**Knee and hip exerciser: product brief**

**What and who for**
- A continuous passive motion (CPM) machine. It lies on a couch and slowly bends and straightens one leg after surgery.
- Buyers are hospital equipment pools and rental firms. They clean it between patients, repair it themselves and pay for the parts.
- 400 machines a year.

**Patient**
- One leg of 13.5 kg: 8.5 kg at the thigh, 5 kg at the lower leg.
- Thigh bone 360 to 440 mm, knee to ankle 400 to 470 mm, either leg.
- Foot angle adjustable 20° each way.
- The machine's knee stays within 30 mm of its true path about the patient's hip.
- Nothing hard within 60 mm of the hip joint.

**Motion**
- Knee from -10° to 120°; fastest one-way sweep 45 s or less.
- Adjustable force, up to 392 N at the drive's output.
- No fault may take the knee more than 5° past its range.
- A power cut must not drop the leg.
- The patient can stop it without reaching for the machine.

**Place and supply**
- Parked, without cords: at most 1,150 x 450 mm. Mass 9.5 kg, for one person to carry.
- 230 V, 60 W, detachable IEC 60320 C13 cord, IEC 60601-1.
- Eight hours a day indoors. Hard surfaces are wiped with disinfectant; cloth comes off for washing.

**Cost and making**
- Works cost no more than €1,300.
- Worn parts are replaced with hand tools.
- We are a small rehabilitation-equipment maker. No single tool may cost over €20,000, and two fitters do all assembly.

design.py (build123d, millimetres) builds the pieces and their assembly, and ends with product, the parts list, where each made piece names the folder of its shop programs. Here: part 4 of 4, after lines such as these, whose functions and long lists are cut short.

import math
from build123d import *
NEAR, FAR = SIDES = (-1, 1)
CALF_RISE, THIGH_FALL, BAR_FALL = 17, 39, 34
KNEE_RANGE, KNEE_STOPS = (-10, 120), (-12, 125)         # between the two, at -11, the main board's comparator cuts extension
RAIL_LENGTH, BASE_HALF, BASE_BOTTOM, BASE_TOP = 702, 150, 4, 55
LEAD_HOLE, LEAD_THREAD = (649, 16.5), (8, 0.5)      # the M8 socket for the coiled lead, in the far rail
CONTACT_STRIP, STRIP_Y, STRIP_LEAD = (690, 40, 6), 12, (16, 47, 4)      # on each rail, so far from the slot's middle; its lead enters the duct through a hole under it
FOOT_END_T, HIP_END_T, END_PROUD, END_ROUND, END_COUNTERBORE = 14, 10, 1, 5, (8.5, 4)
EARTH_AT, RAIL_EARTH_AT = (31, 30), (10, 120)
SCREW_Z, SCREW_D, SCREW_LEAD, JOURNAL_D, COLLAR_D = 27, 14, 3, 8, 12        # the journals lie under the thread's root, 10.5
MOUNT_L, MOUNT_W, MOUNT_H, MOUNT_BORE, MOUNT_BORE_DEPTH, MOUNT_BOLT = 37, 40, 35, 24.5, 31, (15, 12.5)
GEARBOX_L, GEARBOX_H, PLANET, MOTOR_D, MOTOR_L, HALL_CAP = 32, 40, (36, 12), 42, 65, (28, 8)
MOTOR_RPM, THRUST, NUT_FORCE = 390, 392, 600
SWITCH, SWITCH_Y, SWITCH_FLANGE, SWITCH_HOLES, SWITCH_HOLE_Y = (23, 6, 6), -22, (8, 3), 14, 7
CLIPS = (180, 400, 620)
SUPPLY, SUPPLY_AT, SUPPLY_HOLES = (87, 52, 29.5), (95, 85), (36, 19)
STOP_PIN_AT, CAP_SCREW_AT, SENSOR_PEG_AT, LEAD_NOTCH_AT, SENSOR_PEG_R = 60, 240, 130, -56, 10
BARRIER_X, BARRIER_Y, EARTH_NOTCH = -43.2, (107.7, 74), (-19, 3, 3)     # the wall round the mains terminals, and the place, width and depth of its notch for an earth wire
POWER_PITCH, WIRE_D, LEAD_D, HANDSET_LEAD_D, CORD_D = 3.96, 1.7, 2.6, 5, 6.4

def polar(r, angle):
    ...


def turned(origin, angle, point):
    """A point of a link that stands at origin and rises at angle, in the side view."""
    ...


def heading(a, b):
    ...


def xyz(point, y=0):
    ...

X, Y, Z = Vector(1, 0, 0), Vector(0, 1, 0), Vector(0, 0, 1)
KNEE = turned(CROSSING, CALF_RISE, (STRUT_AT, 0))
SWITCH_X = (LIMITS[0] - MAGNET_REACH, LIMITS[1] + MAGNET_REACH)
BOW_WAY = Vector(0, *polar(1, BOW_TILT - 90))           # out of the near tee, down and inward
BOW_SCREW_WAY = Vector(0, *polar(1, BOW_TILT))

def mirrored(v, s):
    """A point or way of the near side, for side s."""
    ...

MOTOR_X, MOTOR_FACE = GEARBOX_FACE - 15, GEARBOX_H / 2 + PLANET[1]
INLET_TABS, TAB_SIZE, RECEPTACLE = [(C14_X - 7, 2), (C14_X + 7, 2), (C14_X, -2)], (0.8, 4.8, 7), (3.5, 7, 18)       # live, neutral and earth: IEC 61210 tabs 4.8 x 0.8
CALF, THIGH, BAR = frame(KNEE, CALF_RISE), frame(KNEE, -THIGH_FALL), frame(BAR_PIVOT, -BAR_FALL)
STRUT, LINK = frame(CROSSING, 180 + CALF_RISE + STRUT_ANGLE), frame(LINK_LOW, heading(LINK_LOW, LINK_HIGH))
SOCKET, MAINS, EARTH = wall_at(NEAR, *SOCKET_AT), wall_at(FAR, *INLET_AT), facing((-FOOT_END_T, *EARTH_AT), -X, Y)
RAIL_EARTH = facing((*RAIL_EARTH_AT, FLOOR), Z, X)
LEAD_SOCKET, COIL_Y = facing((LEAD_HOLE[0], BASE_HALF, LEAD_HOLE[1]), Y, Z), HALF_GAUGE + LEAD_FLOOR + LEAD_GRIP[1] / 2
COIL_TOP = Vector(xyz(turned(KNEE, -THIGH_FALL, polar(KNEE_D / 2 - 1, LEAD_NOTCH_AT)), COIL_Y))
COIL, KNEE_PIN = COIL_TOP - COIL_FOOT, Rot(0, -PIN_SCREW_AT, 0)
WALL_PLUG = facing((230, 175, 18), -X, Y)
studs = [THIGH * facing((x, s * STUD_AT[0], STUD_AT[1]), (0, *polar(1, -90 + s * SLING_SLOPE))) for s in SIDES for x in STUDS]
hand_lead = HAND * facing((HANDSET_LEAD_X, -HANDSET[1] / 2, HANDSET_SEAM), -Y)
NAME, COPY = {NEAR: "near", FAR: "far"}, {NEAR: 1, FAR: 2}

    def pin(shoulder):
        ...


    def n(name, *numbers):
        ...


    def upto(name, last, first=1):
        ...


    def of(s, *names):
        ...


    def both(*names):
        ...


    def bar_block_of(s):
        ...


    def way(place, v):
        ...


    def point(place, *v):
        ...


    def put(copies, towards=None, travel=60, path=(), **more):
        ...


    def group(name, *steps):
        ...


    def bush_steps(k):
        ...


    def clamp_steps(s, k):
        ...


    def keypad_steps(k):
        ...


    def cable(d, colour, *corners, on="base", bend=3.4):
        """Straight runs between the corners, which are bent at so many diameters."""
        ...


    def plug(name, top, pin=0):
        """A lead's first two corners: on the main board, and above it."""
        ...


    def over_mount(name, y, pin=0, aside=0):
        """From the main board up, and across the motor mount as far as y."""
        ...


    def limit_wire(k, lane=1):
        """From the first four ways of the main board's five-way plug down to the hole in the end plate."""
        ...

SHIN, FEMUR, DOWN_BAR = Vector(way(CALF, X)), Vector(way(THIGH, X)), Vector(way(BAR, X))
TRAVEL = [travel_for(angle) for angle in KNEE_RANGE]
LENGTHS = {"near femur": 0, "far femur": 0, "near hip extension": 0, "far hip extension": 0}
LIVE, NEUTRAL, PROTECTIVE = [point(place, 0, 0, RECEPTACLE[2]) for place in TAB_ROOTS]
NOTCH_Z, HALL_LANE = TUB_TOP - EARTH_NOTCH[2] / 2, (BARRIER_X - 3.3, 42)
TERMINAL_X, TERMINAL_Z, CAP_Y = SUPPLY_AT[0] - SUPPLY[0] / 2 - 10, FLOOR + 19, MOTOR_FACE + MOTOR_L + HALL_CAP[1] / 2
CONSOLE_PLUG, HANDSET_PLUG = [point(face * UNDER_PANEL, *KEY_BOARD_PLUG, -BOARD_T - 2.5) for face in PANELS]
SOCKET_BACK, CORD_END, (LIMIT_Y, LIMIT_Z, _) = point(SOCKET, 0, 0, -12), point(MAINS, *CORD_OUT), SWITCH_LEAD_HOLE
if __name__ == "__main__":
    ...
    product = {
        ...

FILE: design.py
        # Mains, 90 to 250 V, 1 A: cord, inlet with two-pole switch and two fuses, insulated receptacles, and double-insulated brown and blue wires to the supply. The barrier and a window of their own keep them from all other leads.
        # The foot end plate and the far rail, which holds the supply, each have an earth wire, on a screw and a stud.
        # 24 V, 2.7 A: red and black wires from the supply to the main board. Its stop relay feeds the H-bridge (6 A, limited to 2.5 A), which drives the motor through two 0.75 mm2 wires.
        # 5 V, 0.15 A: from the main board's regulator to the motor's Hall sensor, to the knee's potentiometer through the M8 socket and the coiled lead, and to console and handset by six-core leads.
        # Console and handset each hold a stop line high. A stop key, a broken core, a pulled plug or the watchdog clears a latch, which drops the relay and turns the bridge off until a new start.
        # The main processor steers by the potentiometer's first track, and checks it against the Hall count. The second track goes to a comparator, which brakes extension at -11 degrees for every femur, without software,
        # and by the sixth core to the console's processor, which pulls its stop line if the knee leaves the limits that are set. Each limit switch, by two wires, brakes its own direction.
        # Each contact strip has a two-core lead to the main board. A press reverses the drive; the strip's end resistor shows a broken lead, which stops it.
        "cables": [
            cable(CORD_D, "black", CORD_END, (30, *CORD_END[1:]), (75, 168, CORD_D / 2), (115, 175, CORD_D / 2), (150, 175, 18), point(WALL_PLUG, 0, 0, 50)),
            *[cable(2.4, colour, tail, (tail[0], lane, tail[2]), (4, lane, TERMINAL_Z), (26, y, TERMINAL_Z), (TERMINAL_X, y, TERMINAL_Z), bend=3.1)
              for colour, tail, lane, y in (("#6b3f22", LIVE, 81.5, SUPPLY_AT[1] + 9), ("#2458b8", NEUTRAL, 84.5, SUPPLY_AT[1] + 17))],
            cable(2, "#8fb52a", (*PROTECTIVE[:2], PROTECTIVE[2] + 1), (PROTECTIVE[0], 85, PROTECTIVE[2] + 1), (EARTH_NOTCH[0], 85, NOTCH_Z), (EARTH_NOTCH[0], 52, NOTCH_Z), (-FOOT_END_T - 2.5, 52, EARTH_AT[1]), point(EARTH, 14, 0, 2.5), bend=3.2),
            cable(2, "#8fb52a", (*PROTECTIVE[:2], PROTECTIVE[2] - 1), (PROTECTIVE[0], 84, PROTECTIVE[2]), (4, 88, 36), point(RAIL_EARTH, 32, 0, 26), point(RAIL_EARTH, 32, 0, 2.5), point(RAIL_EARTH, 14, 0, 2.5)),
            *[cable(WIRE_D, colour, *(top := over_mount("supply", lane, pin)), (top[2][0], lane, TERMINAL_Z), (12, lane, TERMINAL_Z), (30, y, TERMINAL_Z), (TERMINAL_X, y, TERMINAL_Z))
              for colour, pin, lane, y in (("#c0281e", -1, 64, SUPPLY_AT[1] - 9), ("black", 1, 60, SUPPLY_AT[1] - 17))],
            *[cable(WIRE_D, colour, *over_mount("motor", CAP_Y + 2 * pin, pin, 4 - pin), (MOTOR_X, CAP_Y + 2 * pin, SCREW_Z + MOUNT_H / 2 + 4), (MOTOR_X, CAP_Y + 2 * pin, SCREW_Z + 14), bend=3.1) for colour, pin in (("#c0281e", -1), ("black", 1))],
            cable(LEAD_D, "grey", *over_mount("hall", 26), xyz(HALL_LANE, 60), xyz(HALL_LANE, CAP_Y), xyz(turned((MOTOR_X, SCREW_Z), heading((MOTOR_X, SCREW_Z), HALL_LANE), (HALL_CAP[0] / 2, 0)), CAP_Y)),
            cable(LEAD_D, "black", *(top := over_mount("knee", 42, aside=4)), (top[2][0], 60, 41), (170, 60, 41), (LEAD_HOLE[0] - 60, 100, LEAD_HOLE[1]), (LEAD_HOLE[0], 100, LEAD_HOLE[1]), point(LEAD_SOCKET, 0, 0, -4)),
            cable(LEAD_D, "black", COIL_TOP, xyz(turned(KNEE, -THIGH_FALL, polar(8, LEAD_NOTCH_AT)), COIL_Y), on="thigh"),
            *[cable(1.2, "grey", *limit_wire(k), (-1.5, LIMIT_Y + 0.7, LIMIT_Z + k), (6, SWITCH_Y, LIMIT_Z + k), (SWITCH_X[0] - SWITCH[0] / 2, SWITCH_Y, LIMIT_Z + k)) for k in SIDES],
            *[cable(1.2, "white", *limit_wire(k, -1), (CLIPS[-1] + 15, LIMIT_Y - 0.7, LIMIT_Z + k), (CLIPS[-1] + 35, SWITCH_Y, LIMIT_Z + k), (SWITCH_X[1] - SWITCH[0] / 2, SWITCH_Y, LIMIT_Z + k)) for k in SIDES],
            cable(1.6, "black", *(top := plug("strips", 28, 1)), (STRIP_LEAD[0], top[1][1], 28), (STRIP_LEAD[0], -STRIP_LEAD[1], 40), (STRIP_LEAD[0], -STRIP_LEAD[1], BASE_TOP)),
            cable(1.6, "black", *(top := plug("strips", 36, -1)), (-24.5, top[1][1], 36), (-24.5, -30, 46.5), (-24.5, 26, 46.5), (-24.5, 56, 35), (STRIP_LEAD[0], 56, 35),
                  (STRIP_LEAD[0], STRIP_LEAD[1], 44), (STRIP_LEAD[0], STRIP_LEAD[1], BASE_TOP)),
            cable(4.4, "grey", *plug("console", CONSOLE_PLUG[2]), CONSOLE_PLUG),
            cable(4.4, "grey", *plug("handset", SOCKET_BACK[2]), (SOCKET_BACK[0], plug("handset", 0)[0][1], SOCKET_BACK[2]), SOCKET_BACK),
            cable(HANDSET_LEAD_D, "#8d9294", point(SOCKET, 0, 0, 22), point(SOCKET, 0, 0, 70), (-15, -235, 2.5), (63, -295, 2.5), (520, -215, 2.5), (800, -170, 2.5), (900, -20, 2.5), (HANDSET_PLUG[0], -20, 2.5),
                  point(hand_lead, 0, 0, 50), HANDSET_PLUG, bend=9)],
        "order": [
            put("Foot end plate-1"), put("Buffer-1", X), put(["Thrust outer ring-1", "Thrust inner ring-1"], -X),
            put("Lead screw-1", X), put("Bearing spacer-1", -X), put("Lock nut-1", -X),
            group("carriage", put("Carriage-1"), *[put(n("Shoe dowel", 2 + s, 3 + s), Y * s, 20) for s in SIDES], put("Lead nut-1", X), put(both("Nut screw"), X, 25),
                  *[step for s in SIDES for step in [put(of(s, "Shoe"), Y * s, 20), put(n("Shoe screw", 2 + s, 3 + s), Y * s, 30)]],
                  put("Blade-1", -Y), put(both("Blade screw"), -Y), *bush_steps(0), put("Magnet-1", -Z, 20)),
            put("@carriage", X, 520), put(["Bearing outer ring-1", "Bearing inner ring-1"], X),
            group("near rail", put("Near rail-1"), put("Slot lip-1", X, 720), put("Contact strip-1", Z, 20), *[put(copies, path=[(0, 0, 0.2), (0, 45, 0)]) for copies in (upto("Cable clip", len(CLIPS)), both("Limit switch"))],
                  put(upto("Switch screw", 4), -Z, 20), put(n("Base foot", 1, 2), -Z, 20)),
            put("@near rail", -Y, 200),
            group("far rail", put("Far rail-1"), put("Slot lip-2", X, 720), put("Contact strip-2", Z, 20), put("Power supply-1", -X, 160), put(upto("Supply screw", 4), -Z, 20),
                  put("Earth stud-1", -Z, 20), *[put(copy, path=[(0, 0, 10), (-30, 0, 0)]) for copy in ("Earth washer-2", "Earth terminal-2", "Earth nut-1")], put("Lead socket-1", Y, 20), put(n("Base foot", 3, 4), -Z, 20)),
            put("@far rail", Y, 200), put(upto("Rail screw", 8), -X),
            *[group(f"{NAME[s]} hip rod", put(of(s, "Hip rod")), put(of(s, "Hip eye"), X), put(f"Hip stop pin-{COPY[s] + 2}", -Y * s, 25), put(of(s, "Hip foot"), -Z, 15)) for s in SIDES],
            group("hip end", put("Hip end plate-1"), put("Buffer-2", -X), *[step for s in SIDES for step in [put(f"@{NAME[s]} hip rod", X, 160), put(of(s, "Hip stop pin"), -Y * s, 25), put(of(s, "Hip knob"), Y * s, 20)]]),
            put("@hip end", X, 160), put(upto("Rail screw", 16, 9), X),
            put("Earth washer-1", -X), put("Earth terminal-1", -X), put("Earth screw-1", -X), put("Motor mount-1", -X), put("Coupling-1", -X), put(["Gearmotor-1", "Gearmotor shaft-1"], -X), put(upto("Motor bolt", 4), -X, 90), put(both("Coupling screw"), Z, 30),
            group("tub", put("Housing tub-1"), put("Housing foot-1", -Z, 20), put("Main board-1", Z), put(upto("Main board screw", 4), Z), put("Mains inlet-1", Y), put("Keypad socket-1", way(SOCKET, Z)), put("Socket nut-1", path=[way(SOCKET, -Z * 12), (0, 0, 50)])),
            put("@tub", -Z, 70), put([*upto("Tub screw", 3), *both("Mount screw")], -Z, 25), put(upto("Tab receptacle", len(INLET_TABS)), path=[way(MAINS, -Z * 9), (0, 0, 50)]),
            group("lid", put("Housing lid-1"), *keypad_steps(1), put("Console panel-1", Z, 20)), put("@lid", path=[(-4, 0, 0), (0, 0, 60)]), put(upto("Case screw", 3), Z, 20),
            group("calf", put("Strut-1"), put("Strut clevis-1", way(STRUT, X)), put(both("Junction"), way(STRUT, -X)), put(both("Slide liner"), SHIN, 90),
                  *[step for s in SIDES for step in [group(f"{NAME[s]} slide", put(of(s, "Slide tube")), put(of(s, "Guide ring"), SHIN, 20), put(of(s, "Ring pin"), way(CALF, Z), 30)), put(f"@{NAME[s]} slide", SHIN, 250)]],
                  put(both("Calf tube"), SHIN, 90), put(both("Knee eye"), SHIN), put(both("Ankle block"), -SHIN), *[step for s in SIDES for step in clamp_steps(s, COPY[s])]),
            put("@calf", Z, 100), put("Strut pin-1", -Y, 30),
            group("thigh", put("Thigh bow-1"), *[step for s in SIDES for step in [put(of(s, "Thigh tee"), way(THIGH, -mirrored(BOW_WAY, s))), put(f"Tube screw-{COPY[s] + 2}", way(THIGH, -mirrored(BOW_SCREW_WAY, s)), 20)]],
                  put(both("Thigh tube"), -FEMUR, 70), *[put(of(s, "Frame pin"), -Y * s, 15) for s in SIDES], put(both("Knee fork"), -FEMUR), put(both("Tube screw"), way(THIGH, -Z), 20), put(both("Tube plug"), FEMUR, 20),
                  *[put(n("Knee bush", COPY[k], COPY[k] + 2), path=[-Y * k * 4.5, -FEMUR * 40]) for k in SIDES]),
            put("@thigh", FEMUR), put(both("Knee pin"), -Y, 40), put(both("Pin screw"), way(CALF * KNEE_PIN, X), 25), put(both("Stop pin"), Y, 40), put(["Angle sensor-1", "Sensor rotor-1"], Y, 20),
            put("Lead grommet-1", Y, 20), put("Lead plug-1", Y, 20), put("Coiled lead-1", in_place="threaded"),
            *[put(n(name, COPY[k], COPY[k] + 2), Y * k, 20) for name in ("Knee cap", "Cap screw") for k in SIDES],
            *[step for s in SIDES for step in [
                group(f"{NAME[s]} bar tube", put(of(s, "Bar tube")), put(of(s, "Bar cap"), -DOWN_BAR, 20), put(of(s, "Bar arm"), Z), *bush_steps(COPY[s])),
                group(f"{NAME[s]} bar", put(of(s, "Bar rod")), put(of(s, "Rod eye"), DOWN_BAR), *bush_steps(2 + COPY[s]), put(bar_block_of(s), -DOWN_BAR, 150), put(of(s, "Rod plug"), -DOWN_BAR, 20), put(of(s, "Plug screw"), -DOWN_BAR, 30),
                      put(f"@{NAME[s]} bar tube", -DOWN_BAR, 120), put(f"Frame pin-{COPY[s] + 2}", way(BAR, -Z), 15), *clamp_steps(s, COPY[s] + 2)),
                put(f"@{NAME[s]} bar", path=[(25, 0, 0), (0, 100 * s, 0)]), put(of(s, "Lug pin"), Y, 30), *[put(f"Pivot {name}-{4 + COPY[s]}", Y * s, 25) for name in ("washer", "pin")],
                group(f"{NAME[s]} link", put(of(s, "Curved link")), *bush_steps(3 + 2 * COPY[s]), *bush_steps(4 + 2 * COPY[s])), put(f"@{NAME[s]} link", Y * s, 40), *[put(n(name, COPY[s], COPY[s] + 2), Y * s, 25) for name in ("Pivot washer", "Pivot pin")],
                put(of(s, "Friction washer"), -Y * s, 20)]],
            group("sole", put("Foot plate-1"), group("heel rest", put("Heel rest-1"), put(both("Rest nut"), SHIN, 15)), put("@heel rest", SHIN, 30), put(both("Rest screw"), -SHIN, 20)),
            put("@sole", -SHIN, 110), *[put(of(s, name), Y * s * k, travel) for name, k, travel in (("Tilt pin", -1, 20), ("Ankle bolt", -1, 90), ("Ankle washer", 1, 40), ("Ankle knob", 1, 40)) for s in SIDES],
            group("boot", put("Sole pad-1"), put("Pad backing-1", -SHIN, 20), put(["Instep wrap-1", "Heel cup-1"], SHIN), put("Ankle strap-1", SHIN, 100)), put("@boot", SHIN, 100), put("Boot strap-1", in_place="threaded"), put("Strap tab-1", -SHIN, 20),
            put("Thigh sling-1", in_place="wound"), *[put(n(name, 2 + s, 3 + s), way(studs[1 + s], Z * k), 15) for name, k in (("Stud cap", 1), ("Stud socket", -1)) for s in SIDES],
            group("handset", put("Handset front-1"), *keypad_steps(2), put("Handset panel-1", Z, 20), put("Strain relief-1", -Z, 30), put("Handset back-1", -Z), put(upto("Case screw", 7, 4), -Z, 30)), put("@handset", Z),
            put(["Keypad plug-1", "Plug boot-1"], way(SOCKET, Z)), put("Mains connector-1", way(MAINS, Z)), put("Wall plug-1", Z)],
        "show": [{"move": {"carriage": TRAVEL[1], **LENGTHS}, "seconds": 2}, {"move": {"carriage": TRAVEL[0], **LENGTHS}, "seconds": 3}, {"move": {"carriage": 0, **LENGTHS}, "seconds": 1.5},
                 {"move": {"foot tilt": 15}, "seconds": 0.6}, {"move": {"foot tilt": 0}, "seconds": 0.6}],
        "carries": [{"on": ["Thigh sling-1"], "newtons": 85}, {"on": ["Heel rest-1"], "newtons": 50}],
        "spec": {"grams": 9500, "volts": 230, "watts": 60, "loads": [{"joint": "carriage", "newtons": THRUST}],
                 "work": [{"drive": "carriage", "by": "motor", "out": "knee", "travel": KNEE_RANGE[1] - KNEE_RANGE[0], "newtons": 15000, "rated": THRUST}]},
    }
